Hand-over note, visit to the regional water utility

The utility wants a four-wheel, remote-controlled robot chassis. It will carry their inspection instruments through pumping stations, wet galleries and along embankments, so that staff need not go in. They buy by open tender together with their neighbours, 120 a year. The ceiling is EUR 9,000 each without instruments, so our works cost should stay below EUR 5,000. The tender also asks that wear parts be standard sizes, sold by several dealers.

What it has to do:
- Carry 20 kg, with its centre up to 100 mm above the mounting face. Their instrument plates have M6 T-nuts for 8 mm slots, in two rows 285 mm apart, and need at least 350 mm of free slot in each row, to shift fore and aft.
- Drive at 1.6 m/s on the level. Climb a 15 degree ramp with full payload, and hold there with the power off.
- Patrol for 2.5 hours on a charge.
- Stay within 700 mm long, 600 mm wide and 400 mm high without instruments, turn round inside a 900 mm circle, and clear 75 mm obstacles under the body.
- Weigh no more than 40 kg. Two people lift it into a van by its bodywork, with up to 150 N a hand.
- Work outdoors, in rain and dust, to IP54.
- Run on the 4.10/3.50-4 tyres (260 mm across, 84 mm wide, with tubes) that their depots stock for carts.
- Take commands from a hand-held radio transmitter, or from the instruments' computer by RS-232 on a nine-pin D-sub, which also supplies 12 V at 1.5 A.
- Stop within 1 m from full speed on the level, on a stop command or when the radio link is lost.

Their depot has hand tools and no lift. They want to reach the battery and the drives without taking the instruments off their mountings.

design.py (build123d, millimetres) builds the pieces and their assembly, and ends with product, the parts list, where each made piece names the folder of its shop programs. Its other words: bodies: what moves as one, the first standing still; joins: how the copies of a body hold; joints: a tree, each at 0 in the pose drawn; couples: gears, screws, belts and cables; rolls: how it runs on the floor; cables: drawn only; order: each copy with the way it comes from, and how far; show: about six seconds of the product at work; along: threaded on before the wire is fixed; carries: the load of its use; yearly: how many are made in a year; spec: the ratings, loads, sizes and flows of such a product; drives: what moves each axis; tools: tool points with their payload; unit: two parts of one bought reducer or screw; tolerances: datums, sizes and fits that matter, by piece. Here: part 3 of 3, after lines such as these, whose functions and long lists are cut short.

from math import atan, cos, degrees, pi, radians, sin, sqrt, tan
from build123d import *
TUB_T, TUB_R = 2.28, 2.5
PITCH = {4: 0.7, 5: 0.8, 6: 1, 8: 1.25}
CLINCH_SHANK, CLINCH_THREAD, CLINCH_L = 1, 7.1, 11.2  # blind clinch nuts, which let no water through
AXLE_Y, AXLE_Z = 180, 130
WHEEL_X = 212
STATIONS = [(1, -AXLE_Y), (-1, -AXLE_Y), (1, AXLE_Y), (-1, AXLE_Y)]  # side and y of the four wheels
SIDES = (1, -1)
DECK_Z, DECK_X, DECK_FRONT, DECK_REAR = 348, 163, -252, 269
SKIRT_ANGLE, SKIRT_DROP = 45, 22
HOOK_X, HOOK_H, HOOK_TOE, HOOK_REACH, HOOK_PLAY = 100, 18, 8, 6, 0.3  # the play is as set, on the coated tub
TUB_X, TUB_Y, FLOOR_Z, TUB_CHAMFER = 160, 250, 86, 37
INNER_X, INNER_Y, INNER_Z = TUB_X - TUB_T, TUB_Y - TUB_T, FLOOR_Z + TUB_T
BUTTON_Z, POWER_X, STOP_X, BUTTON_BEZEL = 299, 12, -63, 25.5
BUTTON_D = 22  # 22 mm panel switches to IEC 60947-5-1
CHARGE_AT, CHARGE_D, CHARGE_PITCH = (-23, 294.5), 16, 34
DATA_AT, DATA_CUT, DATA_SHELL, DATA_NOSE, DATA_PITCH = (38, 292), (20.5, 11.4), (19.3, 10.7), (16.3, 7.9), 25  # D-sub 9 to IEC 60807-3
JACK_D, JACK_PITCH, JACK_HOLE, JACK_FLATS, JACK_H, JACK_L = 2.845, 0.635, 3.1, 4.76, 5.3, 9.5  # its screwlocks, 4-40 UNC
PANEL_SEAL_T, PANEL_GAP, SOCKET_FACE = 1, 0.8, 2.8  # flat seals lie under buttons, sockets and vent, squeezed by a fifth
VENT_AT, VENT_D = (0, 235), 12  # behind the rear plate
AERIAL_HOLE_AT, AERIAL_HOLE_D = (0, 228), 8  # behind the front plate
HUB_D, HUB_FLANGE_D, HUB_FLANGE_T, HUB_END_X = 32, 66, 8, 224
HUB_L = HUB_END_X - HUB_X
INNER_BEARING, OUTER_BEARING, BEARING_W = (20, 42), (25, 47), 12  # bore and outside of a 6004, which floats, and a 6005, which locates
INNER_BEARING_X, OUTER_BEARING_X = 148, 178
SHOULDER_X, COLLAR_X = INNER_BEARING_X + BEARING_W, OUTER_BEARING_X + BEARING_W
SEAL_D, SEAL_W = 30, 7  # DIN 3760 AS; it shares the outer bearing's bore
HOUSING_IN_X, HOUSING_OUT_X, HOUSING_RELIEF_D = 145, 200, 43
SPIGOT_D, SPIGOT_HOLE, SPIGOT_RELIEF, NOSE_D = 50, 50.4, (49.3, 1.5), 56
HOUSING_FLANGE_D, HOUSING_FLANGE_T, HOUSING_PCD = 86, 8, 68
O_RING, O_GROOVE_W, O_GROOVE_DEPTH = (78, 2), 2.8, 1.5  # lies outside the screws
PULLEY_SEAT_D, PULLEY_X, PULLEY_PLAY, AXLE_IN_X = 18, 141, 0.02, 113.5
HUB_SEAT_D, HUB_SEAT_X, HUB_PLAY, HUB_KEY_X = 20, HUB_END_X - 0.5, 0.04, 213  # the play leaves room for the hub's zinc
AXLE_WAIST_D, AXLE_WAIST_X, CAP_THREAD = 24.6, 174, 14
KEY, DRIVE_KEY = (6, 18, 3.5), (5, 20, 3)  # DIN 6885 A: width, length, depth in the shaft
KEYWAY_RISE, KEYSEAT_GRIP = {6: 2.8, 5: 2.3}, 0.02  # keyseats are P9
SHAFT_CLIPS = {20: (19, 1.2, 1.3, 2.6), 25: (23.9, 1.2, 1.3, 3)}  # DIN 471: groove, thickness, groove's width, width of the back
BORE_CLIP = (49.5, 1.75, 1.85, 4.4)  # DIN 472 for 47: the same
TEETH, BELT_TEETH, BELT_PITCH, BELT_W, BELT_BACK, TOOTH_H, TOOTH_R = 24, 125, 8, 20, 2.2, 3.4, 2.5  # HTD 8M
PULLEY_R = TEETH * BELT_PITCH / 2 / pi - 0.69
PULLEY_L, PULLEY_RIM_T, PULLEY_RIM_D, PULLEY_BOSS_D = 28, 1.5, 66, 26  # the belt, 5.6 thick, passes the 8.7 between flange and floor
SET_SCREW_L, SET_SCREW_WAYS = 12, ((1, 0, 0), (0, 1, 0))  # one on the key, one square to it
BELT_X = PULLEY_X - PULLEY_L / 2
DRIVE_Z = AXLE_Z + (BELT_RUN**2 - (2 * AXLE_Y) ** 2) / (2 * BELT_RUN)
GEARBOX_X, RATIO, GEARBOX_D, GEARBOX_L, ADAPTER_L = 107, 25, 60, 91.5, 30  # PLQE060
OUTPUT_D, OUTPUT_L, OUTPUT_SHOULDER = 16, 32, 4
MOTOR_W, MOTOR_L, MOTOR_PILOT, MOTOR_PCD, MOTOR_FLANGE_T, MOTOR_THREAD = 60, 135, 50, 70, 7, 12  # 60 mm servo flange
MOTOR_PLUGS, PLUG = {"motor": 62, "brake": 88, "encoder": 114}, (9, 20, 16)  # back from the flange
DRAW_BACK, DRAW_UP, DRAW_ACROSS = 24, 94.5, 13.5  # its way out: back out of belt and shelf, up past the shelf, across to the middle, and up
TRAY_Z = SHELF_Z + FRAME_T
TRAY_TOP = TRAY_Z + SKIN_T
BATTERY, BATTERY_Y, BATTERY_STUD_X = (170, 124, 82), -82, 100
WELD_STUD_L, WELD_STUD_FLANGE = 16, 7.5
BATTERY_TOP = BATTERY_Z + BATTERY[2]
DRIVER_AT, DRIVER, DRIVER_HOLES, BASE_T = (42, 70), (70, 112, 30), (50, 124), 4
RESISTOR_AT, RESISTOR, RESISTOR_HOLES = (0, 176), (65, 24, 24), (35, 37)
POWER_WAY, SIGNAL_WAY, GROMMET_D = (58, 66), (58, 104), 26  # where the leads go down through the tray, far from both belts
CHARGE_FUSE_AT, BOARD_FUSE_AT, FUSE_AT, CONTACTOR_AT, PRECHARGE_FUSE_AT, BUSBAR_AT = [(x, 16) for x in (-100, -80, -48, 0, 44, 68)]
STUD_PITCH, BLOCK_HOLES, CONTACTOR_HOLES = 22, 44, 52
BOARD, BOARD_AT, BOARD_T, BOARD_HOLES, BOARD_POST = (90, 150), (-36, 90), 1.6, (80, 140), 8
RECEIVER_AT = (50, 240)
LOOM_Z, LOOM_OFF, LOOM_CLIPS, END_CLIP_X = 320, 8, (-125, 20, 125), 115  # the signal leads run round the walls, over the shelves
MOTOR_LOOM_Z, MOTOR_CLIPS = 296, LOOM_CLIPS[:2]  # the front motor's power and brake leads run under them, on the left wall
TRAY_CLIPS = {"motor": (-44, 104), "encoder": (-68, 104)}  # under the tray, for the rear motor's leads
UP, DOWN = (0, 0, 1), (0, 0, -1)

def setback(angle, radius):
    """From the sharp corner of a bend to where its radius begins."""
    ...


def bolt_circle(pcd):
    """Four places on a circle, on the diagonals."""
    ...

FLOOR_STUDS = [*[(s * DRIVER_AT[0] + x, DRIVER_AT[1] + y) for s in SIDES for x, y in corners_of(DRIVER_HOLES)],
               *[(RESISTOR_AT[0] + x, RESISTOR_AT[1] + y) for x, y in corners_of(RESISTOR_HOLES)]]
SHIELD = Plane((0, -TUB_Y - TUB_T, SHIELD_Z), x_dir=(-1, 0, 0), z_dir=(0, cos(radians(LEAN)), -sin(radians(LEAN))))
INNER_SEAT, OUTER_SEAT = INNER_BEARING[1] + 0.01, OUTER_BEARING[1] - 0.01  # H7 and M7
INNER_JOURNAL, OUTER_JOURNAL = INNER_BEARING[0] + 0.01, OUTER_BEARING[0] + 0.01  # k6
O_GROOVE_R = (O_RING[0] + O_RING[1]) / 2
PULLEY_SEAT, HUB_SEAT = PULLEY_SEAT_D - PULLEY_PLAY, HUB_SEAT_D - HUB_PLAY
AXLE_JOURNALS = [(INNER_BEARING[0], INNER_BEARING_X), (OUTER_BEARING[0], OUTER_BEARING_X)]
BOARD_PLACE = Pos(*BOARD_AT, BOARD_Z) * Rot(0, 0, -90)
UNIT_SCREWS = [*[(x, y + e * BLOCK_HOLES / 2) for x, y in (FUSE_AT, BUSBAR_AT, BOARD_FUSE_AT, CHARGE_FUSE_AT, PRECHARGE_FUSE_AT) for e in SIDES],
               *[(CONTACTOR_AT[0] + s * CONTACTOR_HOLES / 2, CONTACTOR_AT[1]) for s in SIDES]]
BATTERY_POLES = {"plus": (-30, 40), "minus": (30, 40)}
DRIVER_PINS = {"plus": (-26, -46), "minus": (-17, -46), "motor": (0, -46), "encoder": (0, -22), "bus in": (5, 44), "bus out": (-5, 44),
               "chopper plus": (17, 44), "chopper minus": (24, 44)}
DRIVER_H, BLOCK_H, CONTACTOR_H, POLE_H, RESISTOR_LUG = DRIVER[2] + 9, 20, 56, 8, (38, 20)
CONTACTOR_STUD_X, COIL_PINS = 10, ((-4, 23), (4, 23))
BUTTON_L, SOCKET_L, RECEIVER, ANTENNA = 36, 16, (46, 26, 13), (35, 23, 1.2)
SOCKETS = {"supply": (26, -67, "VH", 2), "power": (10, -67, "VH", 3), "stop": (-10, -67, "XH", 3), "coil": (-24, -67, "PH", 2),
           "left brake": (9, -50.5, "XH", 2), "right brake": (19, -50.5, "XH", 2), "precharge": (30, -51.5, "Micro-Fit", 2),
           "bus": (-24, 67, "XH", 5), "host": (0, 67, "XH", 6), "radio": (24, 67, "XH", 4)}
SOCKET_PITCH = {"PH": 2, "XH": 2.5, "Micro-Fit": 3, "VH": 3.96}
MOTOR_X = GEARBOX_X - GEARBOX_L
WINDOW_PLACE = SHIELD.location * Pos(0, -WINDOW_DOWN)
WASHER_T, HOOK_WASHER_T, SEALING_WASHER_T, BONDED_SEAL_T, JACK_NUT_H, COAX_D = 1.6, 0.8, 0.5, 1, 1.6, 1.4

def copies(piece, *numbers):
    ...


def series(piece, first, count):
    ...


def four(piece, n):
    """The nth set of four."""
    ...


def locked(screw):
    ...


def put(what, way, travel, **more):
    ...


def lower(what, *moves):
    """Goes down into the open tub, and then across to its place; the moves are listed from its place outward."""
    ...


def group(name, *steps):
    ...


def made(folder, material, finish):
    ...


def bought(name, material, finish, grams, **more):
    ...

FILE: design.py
def thread(male, d, pitch, start, end):
    return {"male": male, "d": d, "pitch": pitch, "from": list(start), "to": list(end)}


def bearing(kind, n):
    return [f"{kind} bearing inner ring-{n}", f"{kind} bearing outer ring-{n}"]


WHEELS = ["front left wheel", "front right wheel", "rear left wheel", "rear right wheel"]
HANDS = ["left", "right"]
DOUBLERS, END_PLATES = ["Left doubler-1", "Right doubler-1"], ["Front plate-1", "Rear plate-1"]
BODY_SCREW, SET_SCREW = locked("Body screw"), locked("Set screw")
FORE, AFT = (0, -1, 0), (0, 1, 0)
OUT, IN = ({n: (way * side, 0, 0) for n, (side, _) in enumerate(STATIONS, 1)} for way in (1, -1))
WALL_CLIPS = {"Tub side-1": copies("Loom clip", 1, 2, 3, 7, 8), "Tub side-2": copies("Loom clip", 4, 5, 6)}
FRONT_CLIPS, REAR_CLIPS, UNDER_CLIPS = (series("Loom clip", first, 2) for first in (9, 11, 13))
SKIRT_OUT = (0, sin(radians(SKIRT_ANGLE)), cos(radians(SKIRT_ANGLE)))


def wheel_copies(n):
    pieces = ("Tyre", "Inner tube", "Outer rim", "Inner rim", "Wheel hub", "Rim ring", "Nut washer", locked("Wheel nut"), "Hub cap", "End washer", "Wheel washer",
              locked("Cap bolt"), "Axle", "Axle bearing inner ring", "Wheel bearing inner ring", "Axle circlip", "Bearing circlip", "Pulley")
    return [*[f"{piece}-{n}" for piece in pieces], *copies("Key", n, n + 4), *four(locked("Rim screw"), n), *series(SET_SCREW, 2 * n - 1, 2)]


def of_fender(piece, n):
    """The screws or nuts of a fender's four tabs and two stays."""
    return series(piece, 8 * n - 7, 8)


def of_end_plate(piece, n):
    return series(piece, 2 * n + 15, 2)


def of_doubler(n):
    """The nuts of its two bearing housings, and the studs in its shelf."""
    return four("Housing clinch nut", n) + four("Housing clinch nut", n + 2), series("Stud", len(FLOOR_STUDS) + 2 * n - 1, 2)


def joins():
    found = [["Antenna window-1", "Front plate-1", "glue"], ["Antenna-1", "Antenna window-1", "glue"], ["Radio receiver-1", "Tub hull-1", "glue"],
             ["Antenna grommet-1", "Tub hull-1", "snap"], ["Lid gasket-1", "Tub hull-1", "glue"], ["Battery pad-3", "Battery strap-1", "glue"]]
    stuck = {**WALL_CLIPS, "Tub hull-1": FRONT_CLIPS + REAR_CLIPS, "Electronics tray-1": UNDER_CLIPS}
    found += [[clip, sheet, "glue"] for sheet, clips in stuck.items() for clip in clips]
    seats = [(series("Stud", 1, len(FLOOR_STUDS)), "Tub hull-1"),
             (series("Tray clinch nut", 1, len(UNIT_SCREWS)) + series("Board standoff", 1, 4), "Electronics tray-1")]
    for n in (1, 2):  # TIG seams on tub, brackets, fenders and end plates, spot welds on the lid's stiffeners, stud welds on the floor
        found += [[part, "Tub hull-1", "weld"] for part in (f"Tub side-{n}", DOUBLERS[n - 1], f"Lid bracket-{n}", f"Motor rest-{n}", f"Weld stud-{n}")]
        found += [[DOUBLERS[n - 1], f"Tub side-{n}", "weld"], [f"Lid stiffener-{n}", "Lid-1", "weld"], [f"Hook bracket-{n}", "Lid-1", "weld"],
                  [f"Plate prop-{n}", END_PLATES[n - 1], "weld"], ["Lid gasket-1", f"Tub side-{n}", "glue"], [f"Battery pad-{n}", "Battery tray-1", "glue"],
                  [f"Rest trim-{n}", f"Motor rest-{n}", "glue"], [f"Tray grommet-{n}", "Electronics tray-1", "snap"]]
        found += [[stay, f"Fender-{n}", "weld"] for stay in series("Fender stay", 2 * n - 1, 2)]
        found += [[cap, f"Rail-{n}", "snap"] for cap in series("Rail cap", 2 * n - 1, 2)]
        seats += [(of_fender("Body clinch nut", n), f"Tub side-{n}"), (of_end_plate("Body clinch nut", n), "Tub hull-1"),
                  (copies("Lid clinch nut", n), f"Lid bracket-{n}"), (sum(of_doubler(n), []), DOUBLERS[n - 1]),
                  (series("Hook clinch nut", 2 * n - 1, 2), f"Hook bracket-{n}")]
    for n in (1, 2, 3, 4):
        seats += [([f"Axle bearing inner ring-{n}", f"Wheel bearing inner ring-{n}", *copies("Key", n, n + 4)], f"Axle-{n}"),
                  ([f"Wheel bearing outer ring-{n}", f"Lip seal-{n}"], f"Bearing housing-{n}"),
                  ([f"Outer rim-{n}", f"Inner rim-{n}"], f"Tyre-{n}")]  # it is the air in the tube that presses the beads on the rims
        found += [[f"Corner seal-{n}", "Tub hull-1", "glue"], [f"Mitre weld-{n}", "Lid-1", "weld"], [f"Axle circlip-{n}", f"Axle-{n}", "snap"],
                  [f"Bearing circlip-{n}", f"Axle-{n}", "snap"], [f"Housing circlip-{n}", f"Bearing housing-{n}", "snap"]]
    return found + [[part, seat, "press"] for parts, seat in seats for part in parts]


def tub_steps():
    """Nuts and studs are pressed into the bare, loose sheets. Two plugs line up each wall with its doubler while they are welded.
    Threads and seats are masked for the coat, and sealant, trims and clips follow it."""
    steps = [{"put": ["Tub hull-1"]}, put(of_end_plate("Body clinch nut", 1), AFT, 15), put(of_end_plate("Body clinch nut", 2), FORE, 15),
             put(series("Stud", 1, len(FLOOR_STUDS)), DOWN, 20), put(copies("Weld stud", 1, 2), UP, 270), lower("Motor rest-1", (FORE, 20)), lower("Motor rest-2", (AFT, 20))]
    for n in (1, 2):
        nuts, studs = of_doubler(n)
        steps += [group(f"doubler {n}", DOUBLERS[n - 1], put(nuts, IN[n], 10), put(studs, DOWN, 20)),
                  group(f"wall {n}", f"Tub side-{n}", put(of_fender("Body clinch nut", n), IN[n], 15), put(f"@doubler {n}", IN[n], 50)),
                  put(f"@wall {n}", OUT[n], 60),
                  group(f"bracket {n}", f"Lid bracket-{n}", put(f"Lid clinch nut-{n}", [-v for v in SKIRT_OUT], 6)), put(f"@bracket {n}", AFT, 20)]
    return steps + [{"put": series("Corner seal", 1, 4), "in_place": "poured"}, put(copies("Rest trim", 1, 2), UP, 180),
                    *[lower(WALL_CLIPS[f"Tub side-{n}"], (IN[n], 40)) for n in (1, 2)], lower(FRONT_CLIPS, (AFT, 40)), lower(REAR_CLIPS, (FORE, 40))]


def with_set_screws(pulley, n, side):
    """A pulley, with the nth pair of set screws in it."""
    return group(pulley, pulley, put(copies(SET_SCREW, 2 * n - 1), UP, 30), put(copies(SET_SCREW, 2 * n), (0, side, 0), 30))


def axle_steps(n):
    return [group(f"shaft {n}", f"Axle-{n}", put(bearing("Wheel", n), IN[n], 80), put(f"Bearing circlip-{n}", IN[n], 70), put(bearing("Axle", n), IN[n], 50),
                  put(f"Axle circlip-{n}", IN[n], 40), put(copies("Key", n, n + 4), UP, 10)),
            group(f"cartridge {n}", f"Bearing housing-{n}", put(f"@shaft {n}", OUT[n], 95), put(f"Housing circlip-{n}", OUT[n], 50),
                  put(f"Lip seal-{n}", OUT[n], 50), put(f"Housing O-ring-{n}", IN[n], 55)),
            put(f"@cartridge {n}", OUT[n], 55), put(four("Bonded seal", n), OUT[n], 40), put(four(locked("Housing screw"), n), OUT[n], 40),
            with_set_screws(f"Pulley-{n}", n, OUT[n][0]), lower(f"@Pulley-{n}", (IN[n], 31))]


def gearmotor_steps(n):
    """Both belts already lie round the axles' pulleys, with 88 mm of slack. Each gearmotor goes down at its own place, and its plain pulley slides
    into the belt from the side."""
    side, nuts = OUT[n][0], four("Gearbox nut", n)
    return [with_set_screws(f"Drive pulley-{n}", n + 4, side),
            group(f"gearmotor {n}", [f"Gearbox housing-{n}", f"Gearbox output-{n}", f"Gearbox input-{n}"], put([f"Servo motor-{n}", f"Motor rotor-{n}"], IN[n], 40),
                  put(four(locked("Motor screw"), n), IN[n], 20), put(f"Motor mount-{n}", OUT[n], 40), put(four("Gearbox screw", n), OUT[n], 35),
                  *[{"put": pair, "path": [[-14 * side, 0, 0], [0, 0, lift]]} for pair, lift in ((nuts[::3], 40), (nuts[1:3], -40))],
                  put(f"@Drive pulley-{n}", OUT[n], 35)),
            lower(f"@gearmotor {n}", (IN[n], DRAW_BACK), (UP, DRAW_UP), (OUT[n], DRAW_ACROSS)),
            lower(series("Mount washer", 3 * n - 2, 3), (UP, 3), (IN[n], 10)), put(series(locked("Mount screw"), 3 * n - 2, 3), UP, 20)]


def floor_steps():
    return [put([*copies("Servo driver", 1, 2), "Brake resistor-1"], UP, 270), put(series("Stud nut", 1, len(FLOOR_STUDS)), UP, 15)]

def electrics_steps():
    units = ["Main fuse-1", "Board fuse-1", "Charge fuse-1", "Precharge fuse-1", "Negative busbar-1", "Contactor-1", "Controller board-1"]
    return [group("battery tray", "Battery tray-1", put(copies("Battery pad", 1, 2), UP, 25)), put("@battery tray", UP, 270), put("Battery-1", UP, 270),
            group("strap", "Battery strap-1", put("Battery pad-3", DOWN, 90)), put("@strap", UP, 270), put(copies("Lock nut", 1, 2), UP, 18),
            put(copies("Button seal", 1, 2), FORE, 10), put(["Charge gasket-1", "Data gasket-1", "Vent seal-1"], AFT, 10),
            put(["Power button-1", "Stop button-1", "Antenna grommet-1"], FORE, 45), put(copies("Button nut", 1, 2), AFT, 40),
            put(["Charge socket-1", "Data socket-1", "Breather vent-1"], AFT, 25),
            put(series("Sealing washer", 1, 4), AFT, 10), put(copies("Socket screw", 1, 2) + copies("Jack post", 1, 2), AFT, 15),
            lower(copies("Socket nut", 1, 2) + copies(locked("Jack nut"), 1, 2), (FORE, 40)), lower("Vent nut-1", (FORE, 25), (UP, 35), (FORE, 15)),
            lower("Radio receiver-1", (AFT, 10), (UP, 30), (AFT, 20)),
            group("electronics", "Electronics tray-1", put(series("Tray clinch nut", 1, len(UNIT_SCREWS)) + series("Board standoff", 1, 4), DOWN, 12),
                  put(copies("Tray grommet", 1, 2), UP, 8), put(UNDER_CLIPS, DOWN, 20), put(units, UP, 20),
                  put(series(locked("Unit screw"), 1, len(UNIT_SCREWS)) + series(locked("Board screw"), 1, 4), UP, 15)),
            put("@electronics", UP, 90), put(series("Stud nut", len(FLOOR_STUDS) + 1, 4), UP, 15)]


def bodywork_steps():
    """The front plate comes up from below, under the head of the emergency stop."""
    steps = [group("front plate", "Front plate-1", put("Plate prop-1", AFT, 20), put("Antenna window-1", SHIELD.z_dir, 10), put("Antenna-1", SHIELD.z_dir, 10)),
             put("@front plate", [-v for v in SKIRT_OUT], 20), put(of_end_plate(BODY_SCREW, 1), FORE, 15),
             group("rear plate", "Rear plate-1", put("Plate prop-2", FORE, 20)), put("@rear plate", AFT, 20), put(of_end_plate(BODY_SCREW, 2), AFT, 15)]
    for n in (1, 2):
        steps += [group(f"fender {n}", f"Fender-{n}", put(series("Fender stay", 2 * n - 1, 2), DOWN, 60)),
                  put(f"@fender {n}", OUT[n], 40), put(of_fender(BODY_SCREW, n), OUT[n], 15)]
    return steps


def wheel_steps(n):
    """The cap and its washers go on with the bolt already through them."""
    return [group(f"wheel {n}", [f"Tyre-{n}", f"Inner tube-{n}"], put(f"Outer rim-{n}", OUT[n], 50), put(f"Inner rim-{n}", IN[n], 50),
                  put(f"Wheel hub-{n}", IN[n], 80), put(f"Rim ring-{n}", OUT[n], 45), put(four(locked("Rim screw"), n), OUT[n], 15)),
            put(f"@wheel {n}", OUT[n], 85), put(f"Nut washer-{n}", OUT[n], 30), put(copies(locked("Wheel nut"), n), OUT[n], 30),
            group(f"cap {n}", copies(locked("Cap bolt"), n), put(f"Wheel washer-{n}", IN[n], 20), put(f"End washer-{n}", IN[n], 20), put(f"Hub cap-{n}", IN[n], 20)),
            put(f"@cap {n}", OUT[n], 35)]


def lid_steps():
    rails = [group(f"rail {n}", f"Rail-{n}", put(f"Rail cap-{2 * n - 1}", AFT, 25), put(f"Rail cap-{2 * n}", FORE, 25)) for n in (1, 2)]
    brackets = [group(f"hook bracket {n}", f"Hook bracket-{n}", put(series("Hook clinch nut", 2 * n - 1, 2), OUT[n], 20)) for n in (1, 2)]
    hooks = [put(what, IN[n], 20) for n in (1, 2) for what in (f"Lid hook-{n}", series("Hook washer", 2 * n - 1, 2), series(locked("Hook screw"), 2 * n - 1, 2))]
    return [put("Lid gasket-1", UP, 10), *rails, *brackets,
            group("lid", "Lid-1", {"put": series("Mitre weld", 1, 4), "in_place": "poured"}, put(copies("Lid stiffener", 1, 2), DOWN, 50),
                  *[put(f"@hook bracket {n}", DOWN, 50) for n in (1, 2)], *hooks, put("@rail 1", UP, 20), put("@rail 2", UP, 20), put(series(locked("Rail screw"), 1, 8), DOWN, 25)),
            {"put": ["@lid"], "path": [[0, HOOK_REACH + 1, 0], [0, 0, 60]]}, put(copies(locked("Lid screw"), 1, 2), SKIRT_OUT, 15)]


def order():
    repeat = lambda steps, count: [step for n in range(1, count + 1) for step in steps(n)]
    return [*tub_steps(), *repeat(axle_steps, 4), *floor_steps(), {"put": copies("Belt", 1, 2), "in_place": "wound"}, *repeat(gearmotor_steps, 2),
            *electrics_steps(), *bodywork_steps(), *repeat(wheel_steps, 4), *lid_steps()]


def lead(d, colour, *corners):
    """A cable along these corners, each of them rounded."""
    points = [Vector(corner) for corner in corners]
    ways = [(b - a).normalized() for a, b in zip(points, points[1:])]
    through = [(points[0], ways[0])]
    for corner, before, after in zip(points[1:], ways, ways[1:]):
        back = setback(before.get_angle(after), 3.3 * d)
        through += [(corner - before * back, before), (corner + after * back, after)]
    through.append((points[-1], ways[-1]))
    return {"d": d, "finish": f"{colour} plastic", "through": [["frame", [round(v, 2) for v in at], [round(v, 3) for v in way]] for at, way in through]}


def arch(start, end, z):
    """The corners of a lead that rises from one terminal to z, and drops onto the other."""
    return start, (*start[:2], z), (*end[:2], z), end


def on_board(socket, pole=0):
    """pole runs from -1 at the socket's first way to 1 at its last."""
    x, y, family, ways = SOCKETS[socket]
    return tuple((BOARD_PLACE * Pos(x + pole * (ways - 1) * SOCKET_PITCH[family] / 2, y, BOARD_T)).position)


def on_driver(side, pin):
    """The driver of that side's motor stands on the side of the motor's tail, across the tub."""
    x, y = DRIVER_PINS[pin]
    return (x - side * DRIVER_AT[0], DRIVER_AT[1] + y, INNER_Z + DRIVER_H)


def on_motor(side, plug):
    """The leads leave their plugs upward, but for the rear motor's power and encoder leads, which go forward under the tray."""
    x, top = side * (MOTOR_X - MOTOR_PLUGS[plug]), DRIVE_Z + MOTOR_W / 2 + PLUG[0]
    return (x, AXLE_Y - PLUG[1] / 2, top - PLUG[0] / 2) if side > 0 and plug != "brake" else (x, side * AXLE_Y, top)


def on_battery(pole):
    x, y = BATTERY_POLES[pole]
    return (x, BATTERY_Y + y, BATTERY_TOP + POLE_H)


def on_block(at, end, x=0):
    return (at[0] + x, at[1] + end * STUD_PITCH / 2, TRAY_TOP + BLOCK_H)


def on_contactor(side, x, y):
    """Where a lug leaves one of its studs."""
    return (CONTACTOR_AT[0] + side * CONTACTOR_STUD_X + x, CONTACTOR_AT[1] + y, TRAY_TOP + CONTACTOR_H - 2.5)


def drop(start, end):
    """The corners of a lead that runs level from start, and drops onto a terminal."""
    return start, (*end[:2], start[2]), end


def rise(start, z):
    return start, (*start[:2], z)


def slant(start, z0, z1, end):
    """The corners of a lead that leaves start upright as far as z0, goes straight across to z1, and meets end upright."""
    return *rise(start, z0), *rise(end, z1)[::-1]


def through_tray(way, lane, above, end, straight=20):
    """The corners of a lead that goes down through a grommet, and by the shortest way on to a driver."""
    return slant((way[0] + lane[0], way[1] + lane[1], above), TRAY_Z - 12, end[2] + straight, end)


def along_wall(side, lane, y_from, y_to, end, z=LOOM_Z):
    """The corners of a lead that runs through the clips of one side wall, and from there over to its terminal."""
    x, z = side * (INNER_X - LOOM_OFF + lane[0]), z + lane[1]
    return (x, y_from, z), *drop((x, y_to, z), end)


def round_corner(end_wall, x_from, side, lane, y_to, end):
    """The same from a clip of the front (-1) or rear (1) wall. The lead keeps under the tub's flange, out of the gearmotors' way."""
    y = end_wall * (INNER_Y - LOOM_OFF + lane[0])
    return (x_from, y, LOOM_Z + lane[1]), *along_wall(side, lane, y, y_to, end)


def power_leads():
    found = [lead(5, "red", *arch(on_battery("plus"), on_block(FUSE_AT, -1), 312)),
             lead(5, "black", *arch(on_battery("minus"), on_block(BUSBAR_AT, -1), 312)),
             lead(5, "red", *drop(on_contactor(-1, -3, 1), on_block(FUSE_AT, 1))),
             lead(3, "red", *arch(on_block(FUSE_AT, 1, -4), on_block(BOARD_FUSE_AT, -1, 1.5), 308)),
             lead(3, "red", *arch(on_block(BOARD_FUSE_AT, -1, -1.5), on_block(CHARGE_FUSE_AT, -1, -2), 306)),
             lead(1.8, "red", *arch(on_block(BOARD_FUSE_AT, 1), on_board("supply", -1), 302)),
             lead(1.8, "black", *rise(on_block(BUSBAR_AT, 1, -4), 306), *drop((-10, 50, 306), on_board("supply", 1))),
             lead(3, "red", *drop(on_contactor(1, 1.5, -2.8), on_block(PRECHARGE_FUSE_AT, -1))),
             lead(1.8, "red", *rise(on_block(PRECHARGE_FUSE_AT, 1), 302), *drop((24, 50, 302), on_board("precharge", -1)))]
    for side, plus_lane, minus_lane, straight in ((1, (-6, 6), (-4, -7), 60), (-1, (-2, 1), (7, -4), 30)):
        load, back = on_contactor(1, 0.5 - 2.2 * side, 2.4 + side), rise(on_block(BUSBAR_AT, 1, 1.5 - 2.3 * side), 312)
        found += [lead(4, "red", load, *through_tray(POWER_WAY, plus_lane, 308, on_driver(side, "plus"), straight)),
                  lead(4, "black", *back, *through_tray(POWER_WAY, minus_lane, back[1][2], on_driver(side, "minus"), straight)),
                  lead(2.6, "white", *arch(on_driver(1, "chopper plus" if side < 0 else "chopper minus"),
                                           (RESISTOR_AT[0] + side * RESISTOR_LUG[0], RESISTOR_AT[1], INNER_Z + RESISTOR_LUG[1]), 142))]
    return found


def motor_leads():
    """Those of the front motor run back over the left shelf. No free length of any lead can reach a belt."""
    (power, encoder, brake), (front_power, front_encoder, front_brake) = ([on_motor(side, plug) for plug in ("motor", "encoder", "brake")] for side in SIDES)
    clipped = lambda plug, run: [(TRAY_CLIPS[plug][0], TRAY_CLIPS[plug][1] + e * run, TRAY_Z - LOOM_OFF) for e in SIDES]
    power_down = through_tray(POWER_WAY, (5, 4), MOTOR_LOOM_Z, on_driver(-1, "motor"))
    encoder_down = through_tray(SIGNAL_WAY, (4, -4), LOOM_Z - 2.8, on_driver(-1, "encoder"))
    x, bus = INNER_X - LOOM_OFF, rise(on_board("bus"), 300)
    return [lead(7, "orange", power, (power[0], 160, power[2]), *clipped("motor", 16), *rise(on_driver(1, "motor"), 150)[::-1]),
            lead(5, "green", encoder, (encoder[0], 160, encoder[2]), *clipped("encoder", 16), *rise(on_driver(1, "encoder"), 150)[::-1]),
            lead(3.5, "yellow", *arch(brake, on_board("left brake"), 306)),
            lead(7, "orange", *rise(front_power, MOTOR_LOOM_Z), (x + 1.8, -165, MOTOR_LOOM_Z), (x + 1.8, power_down[0][1], MOTOR_LOOM_Z), *power_down),
            lead(5, "green", *rise(front_encoder, 308), (x, -150, LOOM_Z - 2.8), (x, encoder_down[0][1] - 25, LOOM_Z - 2.8), *encoder_down),
            lead(3.5, "yellow", *rise(front_brake, MOTOR_LOOM_Z - 12), (x - 3.6, -145, MOTOR_LOOM_Z), (x - 3.6, 40, MOTOR_LOOM_Z),
                 *drop((100, 84, 308), on_board("right brake"))),
            lead(4.5, "grey", *bus, *through_tray(SIGNAL_WAY, (4, 5), bus[1][2], on_driver(-1, "bus in"))),
            lead(4.5, "grey", *arch(on_driver(-1, "bus out"), on_driver(1, "bus in"), 152))]


def panel_leads():
    found = []
    for pole, colour, coil, charge in zip((-1, 1), ("red", "black"), COIL_PINS, (on_block(CHARGE_FUSE_AT, 1), on_block(BUSBAR_AT, -1, 4))):
        coil = (CONTACTOR_AT[0] - coil[0], CONTACTOR_AT[1] + coil[1], TRAY_TOP + CONTACTOR_H / 2)
        x, turn = CHARGE_AT[0] + 3 * pole, TUB_Y - SOCKET_L - 9 - 1.5 * (pole + 1)
        loom = round_corner(1, 25 - END_CLIP_X, -1, (0, 2.75 - 1.35 * pole), charge[1] - 14 * (pole + 1), charge)
        found += [lead(1.8, colour, *arch(on_board("coil", pole), coil, 316 - 2 * pole)),
                  lead(2.6, colour, (x, TUB_Y - SOCKET_L, CHARGE_AT[1]), (x, turn, CHARGE_AT[1]), (x - 22, turn, CHARGE_AT[1] + 8 - 4 * pole), *loom)]
        for k, x, socket in ((1, POWER_X, "power"), (-1, STOP_X, "stop")):
            tab, end = (x - 4 * pole, BUTTON_L - TUB_Y - 3, BUTTON_Z), on_board(socket, pole)
            loom = round_corner(-1, 15 - END_CLIP_X, -1, (-1.1 * pole, -2 + 1.1 * k), end[1] - 25, end)
            found += [lead(1.8, "blue", *rise(tab, BUTTON_Z + 15), (tab[0] - 10, *loom[0][1:]), *loom[1:])]
    radio_y = RECEIVER[2] / 2 - INNER_Y
    aerial, radio = [(RECEIVER_AT[0] + s * RECEIVER[0] / 2, radio_y, RECEIVER_AT[1]) for s in (-1, 1)]
    antenna = [(WINDOW_PLACE * Pos(0, 0, TUB_T + out)).position for out in (ANTENNA[2], 6)]
    for k, colour in zip((-3, -1, 1, 3), ("violet", "black", "red", "white")):
        core, x = (*radio[:2], radio[2] - 1.2 * k), 90 + 1.2 * k
        found += [lead(1.4, colour, core, (x, *core[1:]), *round_corner(-1, x, 1, (0.8 * k, 2.5), 45 + 0.8 * k, on_board("radio", -k / 3)))]
    data = (DATA_AT[0] + 6.5, INNER_Y - LOOM_OFF, DATA_AT[1])
    return found + [lead(COAX_D, "black", *antenna, (0, -TUB_Y - 8, AERIAL_HOLE_AT[1]), (0, radio_y, AERIAL_HOLE_AT[1]), (14, *aerial[1:]), aerial),
                    lead(5, "grey", data, (data[0] + 18, *data[1:]), *round_corner(1, END_CLIP_X - 20, 1, (0, 2.8), 96, on_board("host")))]


SHEET, RED, GREY = "aluminium 5052-H32", "#e23a38 paint", "#3b3b3d paint"
MOTOR = "brushless servo motor 24 V 400 W 1.27 N m 3000 rpm, 60 flange, with 2500 line encoder and 0.64 N m spring-applied brake"
GEARBOX = "planetary gearbox PLQE060 25:1, 40 N m, 64 N m peak, 1500 N radial, 16 keyed shaft, 60 servo flange"
TYRE = "pneumatic tyre 4.10/3.50-4 with inner tube"
BUTTON_THREAD = [thread(True, BUTTON_D, 1, (0, 0, 0), (0, 0, -18))]

product = {
    "name": "Four-wheel skid-steer UGV robot chassis",
    "yearly": 120,
    "pieces": {
        "Tub hull": made("tub_hull", SHEET, GREY),
        "Tub side": made("tub_side", SHEET, GREY),
        "Left doubler": made("left_doubler", SHEET, GREY),
        "Right doubler": made("right_doubler", SHEET, GREY),
        "Lid bracket": made("lid_bracket", SHEET, GREY),
        "Lid": made("lid", SHEET, RED),
        "Lid stiffener": made("lid_stiffener", SHEET, RED),
        "Hook bracket": made("hook_bracket", SHEET, RED),
        "Lid hook": made("lid_hook", SHEET, "aluminium"),
        # Gasket, pads and flat seals are drawn at their free thickness, and so reach into what squeezes them
        "Lid gasket": made("lid_gasket", "foam", "black foam"),  # self-adhesive closed-cell EPDM sponge, as are the battery's pads
        "Rail": made("rail", "aluminium 6063-T6", "aluminium"),
        "Rail cap": made("rail_cap", "PA12", "#4a4a4c plastic"),
        "Fender": made("fender", SHEET, RED),
        "Fender stay": made("fender_stay", SHEET, RED),
        "Plate prop": made("plate_prop", SHEET, RED),
        "Front plate": made("front_plate", SHEET, RED),
        "Rear plate": made("rear_plate", SHEET, RED),
        "Antenna window": made("antenna_window", "PA12", "#606062 plastic"),
        "Outer rim": made("outer_rim", "steel DC01", "zinc steel"),
        "Inner rim": made("inner_rim", "steel DC01", "zinc steel"),
        "Rim ring": made("rim_ring", "structural steel S355", "zinc steel"),
        "Hub cap": made("hub_cap", "steel DC01", "zinc steel"),
        "Wheel hub": made("wheel_hub", "steel C45", "zinc steel"),
        "Bearing housing": made("bearing_housing", "aluminium 6061-T6", "aluminium"),
        "Axle": made("axle", "stainless steel 420", "stainless steel"),
        "Motor mount": made("motor_mount", "mild steel S235", "zinc steel"),
        "Motor rest": made("motor_rest", SHEET, GREY),
        "Electronics tray": made("electronics_tray", SHEET, "aluminium"),
        "Battery tray": made("battery_tray", SHEET, "aluminium"),
        "Battery strap": made("battery_strap", SHEET, "aluminium"),
        "Battery pad": made("battery_pad", "foam", "black foam"),
        "Controller board": made("controller_board", "FR4", "green plastic"),
        "Tyre": bought(TYRE, "rubber NR", "black rubber", 900),
        "Inner tube": bought(TYRE, "rubber", "black rubber", 150),
        "Servo motor": bought(MOTOR, "aluminium", "black paint", 1350),
        "Motor rotor": bought(MOTOR, "steel", "steel", 450),
        "Gearbox housing": bought(GEARBOX, "steel", "blackened steel", 850, threads=[
            thread(False, 5, PITCH[5], (x, y, -GEARBOX_L), (x, y, MOTOR_THREAD - GEARBOX_L)) for x, y in bolt_circle(MOTOR_PCD)]),
        "Gearbox output": bought(GEARBOX, "steel", "steel", 350),
        "Gearbox input": bought(GEARBOX, "steel", "steel", 100),
        **{name: bought(f"timing pulley HTD 8M, {TEETH} teeth, {form}, for a 20 belt, bore {bore} H7 with keyway", "aluminium 7075-T6", "aluminium", 180, threads=[
            thread(False, 6, PITCH[6], *[(way[0] * r, way[1] * r, PULLEY_L / 2) for r in (PULLEY_R - TOOTH_H, floor)])
            for way, floor in zip(SET_SCREW_WAYS, (bore / 2 + KEYWAY_RISE[key[0]], bore / 2))])
           for name, form, bore, key in (("Pulley", "flanged", PULLEY_SEAT_D, KEY), ("Drive pulley", "plain", OUTPUT_D, DRIVE_KEY))},
        "Belt": bought(f"high-torque timing belt HTD {BELT_TEETH * BELT_PITCH}-8M-20, 1400 N working pull", "rubber CR", "black rubber", 115),
        "Rest trim": bought("U edge trim 3.4x6, 36 long", "rubber EPDM", "black rubber", 1.5),
        # All ball bearings are sealed types (2RS), greased for life, and are drawn as their two rings
        "Axle bearing inner ring": {"bought": "BEARING 6004"},
        "Axle bearing outer ring": {"bought": "BEARING 6004"},
        "Wheel bearing inner ring": {"bought": "BEARING 6005"},
        "Wheel bearing outer ring": {"bought": "BEARING 6005"},
        "Lip seal": bought("radial shaft seal 30x47x7 NBR with dust lip", "rubber NBR", "black rubber", 11),
        "Housing O-ring": {"bought": "ORING 78x2"},
        "Bonded seal": bought("bonded sealing washer M6, 11x1, self-centring, NBR lip", "stainless steel 304", "stainless steel", 0.5),
        "Axle circlip": bought("circlip DIN 471 20x1.2", "spring steel", "blackened steel", 1.5, flexible=True),
        "Bearing circlip": bought("circlip DIN 471 25x1.2", "spring steel", "blackened steel", 1.9, flexible=True),
        "Housing circlip": bought("circlip DIN 472 47x1.75", "spring steel", "blackened steel", 6.1, flexible=True),
        "Key": bought("parallel key DIN 6885 A 6x6x18", "stainless steel 316", "stainless steel", 5),
        "Battery": bought("lithium battery pack 24 V 20 Ah, 40 A, 60 A peak, with protection board and thermistor", "ABS", "#2c58a0 plastic", 3300),
        "Servo driver": bought("brushless servo driver 24 V 22 A, 30 A peak, with CAN, safe torque off input and brake chopper", "aluminium", "black paint", 330),
        "Brake resistor": bought("aluminium-housed wirewound resistor 2.2 ohm 100 W", "aluminium", "aluminium", 115),
        "Main fuse": bought("MIDI fuse 50 A 32 V in its holder", "PA6-GF30", "black plastic", 45),
        "Board fuse": bought("mini blade fuse 5 A 32 V in its holder", "PA6-GF30", "black plastic", 12),
        "Charge fuse": bought("mini blade fuse 7.5 A 32 V in its holder", "PA6-GF30", "black plastic", 12),
        "Precharge fuse": bought("mini blade fuse 2 A 32 V in its holder", "PA6-GF30", "black plastic", 12),
        "Negative busbar": bought("two-stud busbar 100 A", "PA6-GF30", "black plastic", 45),
        "Contactor": bought("DC contactor 100 A, coil 24 V 4 W", "PA6-GF30", "black plastic", 190),
        "Power button": bought("latching push button switch 22 mm, 24 V 5 A, IP65", "stainless steel 304", "stainless steel", 30, threads=BUTTON_THREAD),
        "Stop button": bought("emergency stop switch 22 mm to IEC 60947-5-5, red 40 mushroom head, yellow collar, latching, turn to release, "
                              "normally closed, 24 V 5 A, IP65, at most 36 deep with its tabs", "PA6", "#c8201e plastic", 50, threads=BUTTON_THREAD),
        "Button nut": bought("panel nut M22x1", "brass", "nickel", 4, threads=[thread(False, BUTTON_D, 1, (0, 0, 0), (0, 0, 3))]),
        "Charge socket": bought("flanged charge socket, 3 pin, 30 V 10 A, IP67", "PA6-GF30", "black plastic", 18),
        "Data socket": bought("sealed D-sub 9 socket, IP67", "PA6-GF30", "black plastic", 12),
        "Jack post": bought("D-sub female screwlock 4-40 UNC", "brass", "nickel", 1, threads=[
            thread(True, JACK_D, JACK_PITCH, (0, 0, 0), (0, 0, -JACK_L)), thread(False, JACK_D, JACK_PITCH, (0, 0, JACK_H), (0, 0, 1))]),
        locked("Jack nut"): bought("hexagon nut 4-40 UNC, small pattern", "brass", "nickel", 0.2, threads=[thread(False, JACK_D, JACK_PITCH, (0, 0, 0), (0, 0, JACK_NUT_H))]),
        "Breather vent": bought("membrane breather vent M12x1.5", "PA6", "black plastic", 3, threads=[thread(True, VENT_D, 1.5, (0, 0, 0), (0, 0, PANEL_GAP - 10))]),
        **{name: bought(size, "rubber EPDM", "black rubber", 0.3) for name, size in {
            "Button seal": "flat sealing ring 22x25x1", "Vent seal": "flat sealing ring 12x17x1",
            "Charge gasket": "flange gasket 44x22x1", "Data gasket": "flange gasket 33x15x1"}.items()},
        "Vent nut": bought("lock nut M12x1.5", "PA6", "black plastic", 1, threads=[thread(False, VENT_D, 1.5, (0, 0, 0), (0, 0, 4))]),
        "Radio receiver": bought("radio receiver 2.4 GHz, SBUS and servo outputs, no pulses on loss of link, 5 V 0.2 W", "ABS", "black plastic", 15),
        "Antenna": bought("self-adhesive patch antenna 2.4 GHz", "FR4", "black plastic", 3),
        "Loom clip": bought("self-adhesive cable clip 11", "PA6", "black plastic", 1.5),
        "Antenna grommet": bought("sealing grommet 1.2x8", "rubber EPDM", "black rubber", 0.5),  # drawn as the coax stretches it
        "Tray grommet": bought("rubber grommet 22x26", "rubber EPDM", "black rubber", 2),
        "Weld stud": bought("weld stud ISO 13918 PT M6x16", SHEET, "aluminium", 1.3, threads=[thread(True, 6, 1, (0, 0, 1.5), (0, 0, WELD_STUD_L))]),
        "Lock nut": bought("flange lock nut ISO 7043 M6", "steel", "zinc steel", 3.5, threads=[thread(False, 6, 1, (0, 0, 0), (0, 0, 8))]),
        "Mitre weld": bought("TIG filler rod ER5356", SHEET, RED, 0.3),  # AlMg5
        "Corner seal": bought("neutral-cure silicone sealant", "silicone", "grey rubber", 1),
        "End washer": bought("large washer 9x32x2.5", "steel", "zinc steel", 15),
        # Pressing a clinch nut or stud in makes the sheet flow into an undercut of its shank, which is drawn plain
        **{f"{name} clinch nut": bought("blind self-clinching nut M5", "stainless steel 303", "stainless steel", 1.3,
                                        threads=[thread(False, 5, PITCH[5], (0, 0, -CLINCH_SHANK), (0, 0, CLINCH_THREAD - CLINCH_SHANK))])
           for name in ("Body", "Lid")},
        # The thread lock of the cap bolts and lid screws is a nylon patch, which is used again.
        **{name: {"bought": size, "finish": "stainless steel"} for name, size in {
            locked("Cap bolt"): "ISO4017 M8x16", BODY_SCREW: "ISO7045 M5x10", locked("Lid screw"): "ISO7045 M5x10", locked("Rail screw"): "ISO4762 M4x8",
            locked("Housing screw"): "ISO4762 M6x20", "Wheel washer": "ISO7089 M8", "Socket screw": "ISO7045 M3x10", "Stud": "STUD M4x15"}.items()},
        **{name: {"bought": size, "finish": "zinc steel"} for name, size in {
            locked("Rim screw"): "ISO4762 M6x14", locked("Wheel nut"): "ISO4035 M16x1.5", "Nut washer": "ISO7089 M16"}.items()},
        **{locked(f"{name} screw"): {"bought": size} for name, size in {
            "Set": "ISO4026 M6x12", "Motor": "ISO4762 M5x16", "Mount": "ISO4762 M6x12", "Unit": "ISO4762 M4x10", "Hook": "ISO4762 M4x10",
            "Board": "ISO7045 M3x6"}.items()},
        **{name: {"bought": size} for name, size in {
            "Gearbox screw": "ISO10642 M5x25", "Gearbox nut": "ISO7040 M5", "Mount washer": "ISO7089 M6", "Stud nut": "ISO10511 M4", "Sealing washer": "NYLON M3",
            "Socket nut": "ISO10511 M3", "Housing clinch nut": "CLINCH M6", "Tray clinch nut": "CLINCH M4", "Board standoff": "STANDOFF M3x8",
            "Hook clinch nut": "CLINCH M4", "Hook washer": "ISO7089 M4"}.items()},
    },
    "bodies": {
        "frame": ["Tub hull-1"],
        **{name: wheel_copies(n) for n, name in enumerate(WHEELS, 1)},
        **{f"{hand} drive shaft": [f"Gearbox output-{n}", f"Drive pulley-{n}", *series(SET_SCREW, 2 * n + 7, 2)] for n, hand in enumerate(HANDS, 1)},
        **{f"{hand} rotor": [f"Motor rotor-{n}", f"Gearbox input-{n}"] for n, hand in enumerate(HANDS, 1)},
    },
    "joins": joins(),
    "joints": [
        *[{"name": name, "type": "hinge", "on": "frame", "moves": name, "at": [side * WHEEL_X, y, AXLE_Z], "axis": [1, 0, 0]}
          for name, (side, y) in zip(WHEELS, STATIONS)],
        *[{"name": f"{hand} {body}", "type": "hinge", "on": "frame", "moves": f"{hand} {body}", "at": [side * x, side * AXLE_Y, DRIVE_Z], "axis": [1, 0, 0]}
          for body, x in (("drive shaft", GEARBOX_X), ("rotor", MOTOR_X)) for hand, side in zip(HANDS, SIDES)],
    ],
    "couples": [couple for n, hand in enumerate(HANDS, 1) for couple in (
        {"follows": f"front {hand} wheel", "drive": f"rear {hand} wheel", "between": copies("Pulley", n, n + 2), "belt": f"Belt-{n}"},
        {"follows": f"{hand} drive shaft", "drive": f"rear {hand} wheel", "between": [f"Drive pulley-{n}", f"Pulley-{n + 2}"], "belt": f"Belt-{n}"},
        {"follows": f"{hand} rotor", "drive": f"{hand} drive shaft", "ratio": RATIO, "between": [f"Gearbox input-{n}", f"Gearbox output-{n}"], "unit": True})],
    # One drive turns both wheels of its side: 1.27 N m x 25 x 0.92. The driver holds the peak to 27 A, which pulls the belt with 1210 N.
    "drives": [{"joint": f"rear {hand} wheel", "by": [f"Servo motor-{n}", f"Motor rotor-{n}"], "rated": 29, "peak": 37, "speed": 720, "brake": True}
               for n, hand in enumerate(HANDS, 1)],
    "rolls": {"along": list(FORE), "wheels": [[name, f"Tyre-{n}"] for n, name in enumerate(WHEELS, 1)]},
    "tools": [{"on": "Lid-1", "at": [0, 0, DECK_Z], "payload_kg": 20}],  # the payload stands on the two rails, either side of this point
    "carries": [{"on": copies("Rail", 1, 2), "newtons": 200}],
    # Supply rails
    #   24 V, 7 A on average, 40 A at full power, 54 A peak: battery, 50 A fuse, contactor, both servo drivers, and back by the busbar (6 and 4 mm2)
    #   24 V, 2.5 A: from the main fuse, ahead of the contactor, through the 5 A board fuse to the controller board and the power button (0.34 mm2)
    #   24 V run rail, 1 A: from the board through the stop button (blue pair) and the board's stop relay; it feeds coil, brakes and the drivers' enable
    #   24 V precharge, 1.6 A at first: from ahead of the power button through the stop relay's other pole, 15 ohms and a diode (0.34 mm2), and through
    #     the 2 A precharge fuse beside the contactor to its load stud (2.5 mm2); it has no way to the run rail
    #   12 V, 1.5 A: a converter on the board, for the payload, at the data socket
    #   5 V, 0.5 A: a converter on the board, for receiver, link timer and gate driver; 3.3 V, 0.2 A from it for the logic
    #   29.4 V, 5 A: charge socket, 7.5 A charge fuse, main fuse, battery, and back by the busbar (1.5 mm2)
    # Loads and inputs
    #   motor: phases of that side's driver, orange lead; encoder and Hall tracks: the same driver, green lead
    #   brakes: run rail, switched by the board, yellow leads; lifted with the contactor open, they let the robot be pushed
    #   drivers: CAN (120 ohms at both ends) and the safe torque off input, which lies across the contactor's coil, grey leads
    #   brake resistor: the left driver's chopper, white leads; both drivers share the rail behind the contactor
    #   contactor's coil: run rail, switched by the board once the drivers are charged
    #   stop button: cuts the run rail and the stop relay's coil, and so torque, contactor, precharge and brakes' lift, whatever the program does;
    #     the board drives again only on a fresh command
    #   transmitter's stop switch: the receiver's stop channel, violet core. A timer on the board holds the stop relay in only while that channel
    #     sends long pulses; 0.2 s after the last, on a stop or a lost link, the relay cuts the run rail, with no part for the program in it
    #   receiver: SBUS, 5 V, ground and the stop channel, four cores; antenna by coax through the front wall
    #   data socket: RS-232 and 12 V from the board, grey lead
    # Leads of several cores are drawn as one, and without their plugs and lugs
    "cables": power_leads() + motor_leads() + panel_leads(),
    # Seats are drawn at the middle of their fits, so their bands lie evenly about the drawn sizes.
    "tolerances": {
        "Bearing housing": {"general": "ISO 2768-mK", "datums": [[HOUSING_PCD / 2, 0, 0], [SPIGOT_D / 2, 0, -4]], "features": [
            *[{"at": [d / 2, 0, x + BEARING_W / 2 - TUB_X], "size": "JS7", "position": 0.03, "ra": 0.8}
              for d, x in ((INNER_SEAT, INNER_BEARING_X), (OUTER_SEAT, OUTER_BEARING_X))],
            {"at": [OUTER_SEAT / 2, 0, HOUSING_OUT_X - SEAL_W / 2 - TUB_X], "size": "JS7", "ra": 1.6}, {"at": [SPIGOT_D / 2, 0, -4], "size": "h9"},
            *[{"at": [d / 2 - 0.5, 0, x - TUB_X], "place": 0.04} for d, x in ((OUTER_SEAT, OUTER_BEARING_X), (BORE_CLIP[0], COLLAR_X + BORE_CLIP[2]))],
            {"at": [O_GROOVE_R, 0, O_GROOVE_DEPTH], "place": 0.05}]},
        "Axle": {"general": "ISO 2768-mK", "datums": [[-OUTER_JOURNAL / 2, 0, -BEARING_W / 2], [1 - SEAL_D / 2, 0, 0]], "features": [
            *[{"at": [-d / 2, 0, x + BEARING_W / 2 - COLLAR_X], "size": "js6", "ra": 0.4}
              for d, x in ((INNER_JOURNAL, INNER_BEARING_X), (OUTER_JOURNAL, OUTER_BEARING_X))],
            {"at": [-SEAL_D / 2, 0, SEAL_W / 2], "size": "h8", "ra": 0.4},
            *[{"at": [-d / 2, 0, x - COLLAR_X], "size": "js8", "ra": 1.6} for d, x in ((PULLEY_SEAT, BELT_X), (HUB_SEAT, HUB_KEY_X))],
            *[{"at": [-SHAFT_CLIPS[d][0] / 2 - 0.2, 0, x - SHAFT_CLIPS[d][2] - COLLAR_X], "place": 0.04} for d, x in AXLE_JOURNALS],
            {"at": [1 - AXLE_WAIST_D / 2, 0, SHOULDER_X - COLLAR_X], "place": 0.04}]},
        "Wheel hub": {"general": "ISO 2768-mK", "datums": [[-HUB_D / 2, 0, 0], [-HUB_SEAT_D / 2, 0, HUB_L / 2]],
                      "features": [{"at": [-HUB_SEAT_D / 2, 0, HUB_L / 2], "size": "H8", "ra": 1.6}]},
    },
    "order": order(),
    "show": [{"move": {"roll": 820}, "seconds": 2.5}, {"move": {"roll": -200}, "seconds": 2.5}, {"move": {"roll": 0}, "seconds": 1}],
    "spec": {"size": [508, 620, 363], "grams": 33000, "volts": 24, "watts": 160, "run_hours": 2.5, "ip": 54, "use": "outdoor",
             "loads": [{"joint": "rear left wheel", "newton_metres": 37},
                       {"on": "Fender-1", "newtons": 150, "way": list(UP), "at": [195, -302, 229]}]},  # a hand that lifts the robot by a flap
}
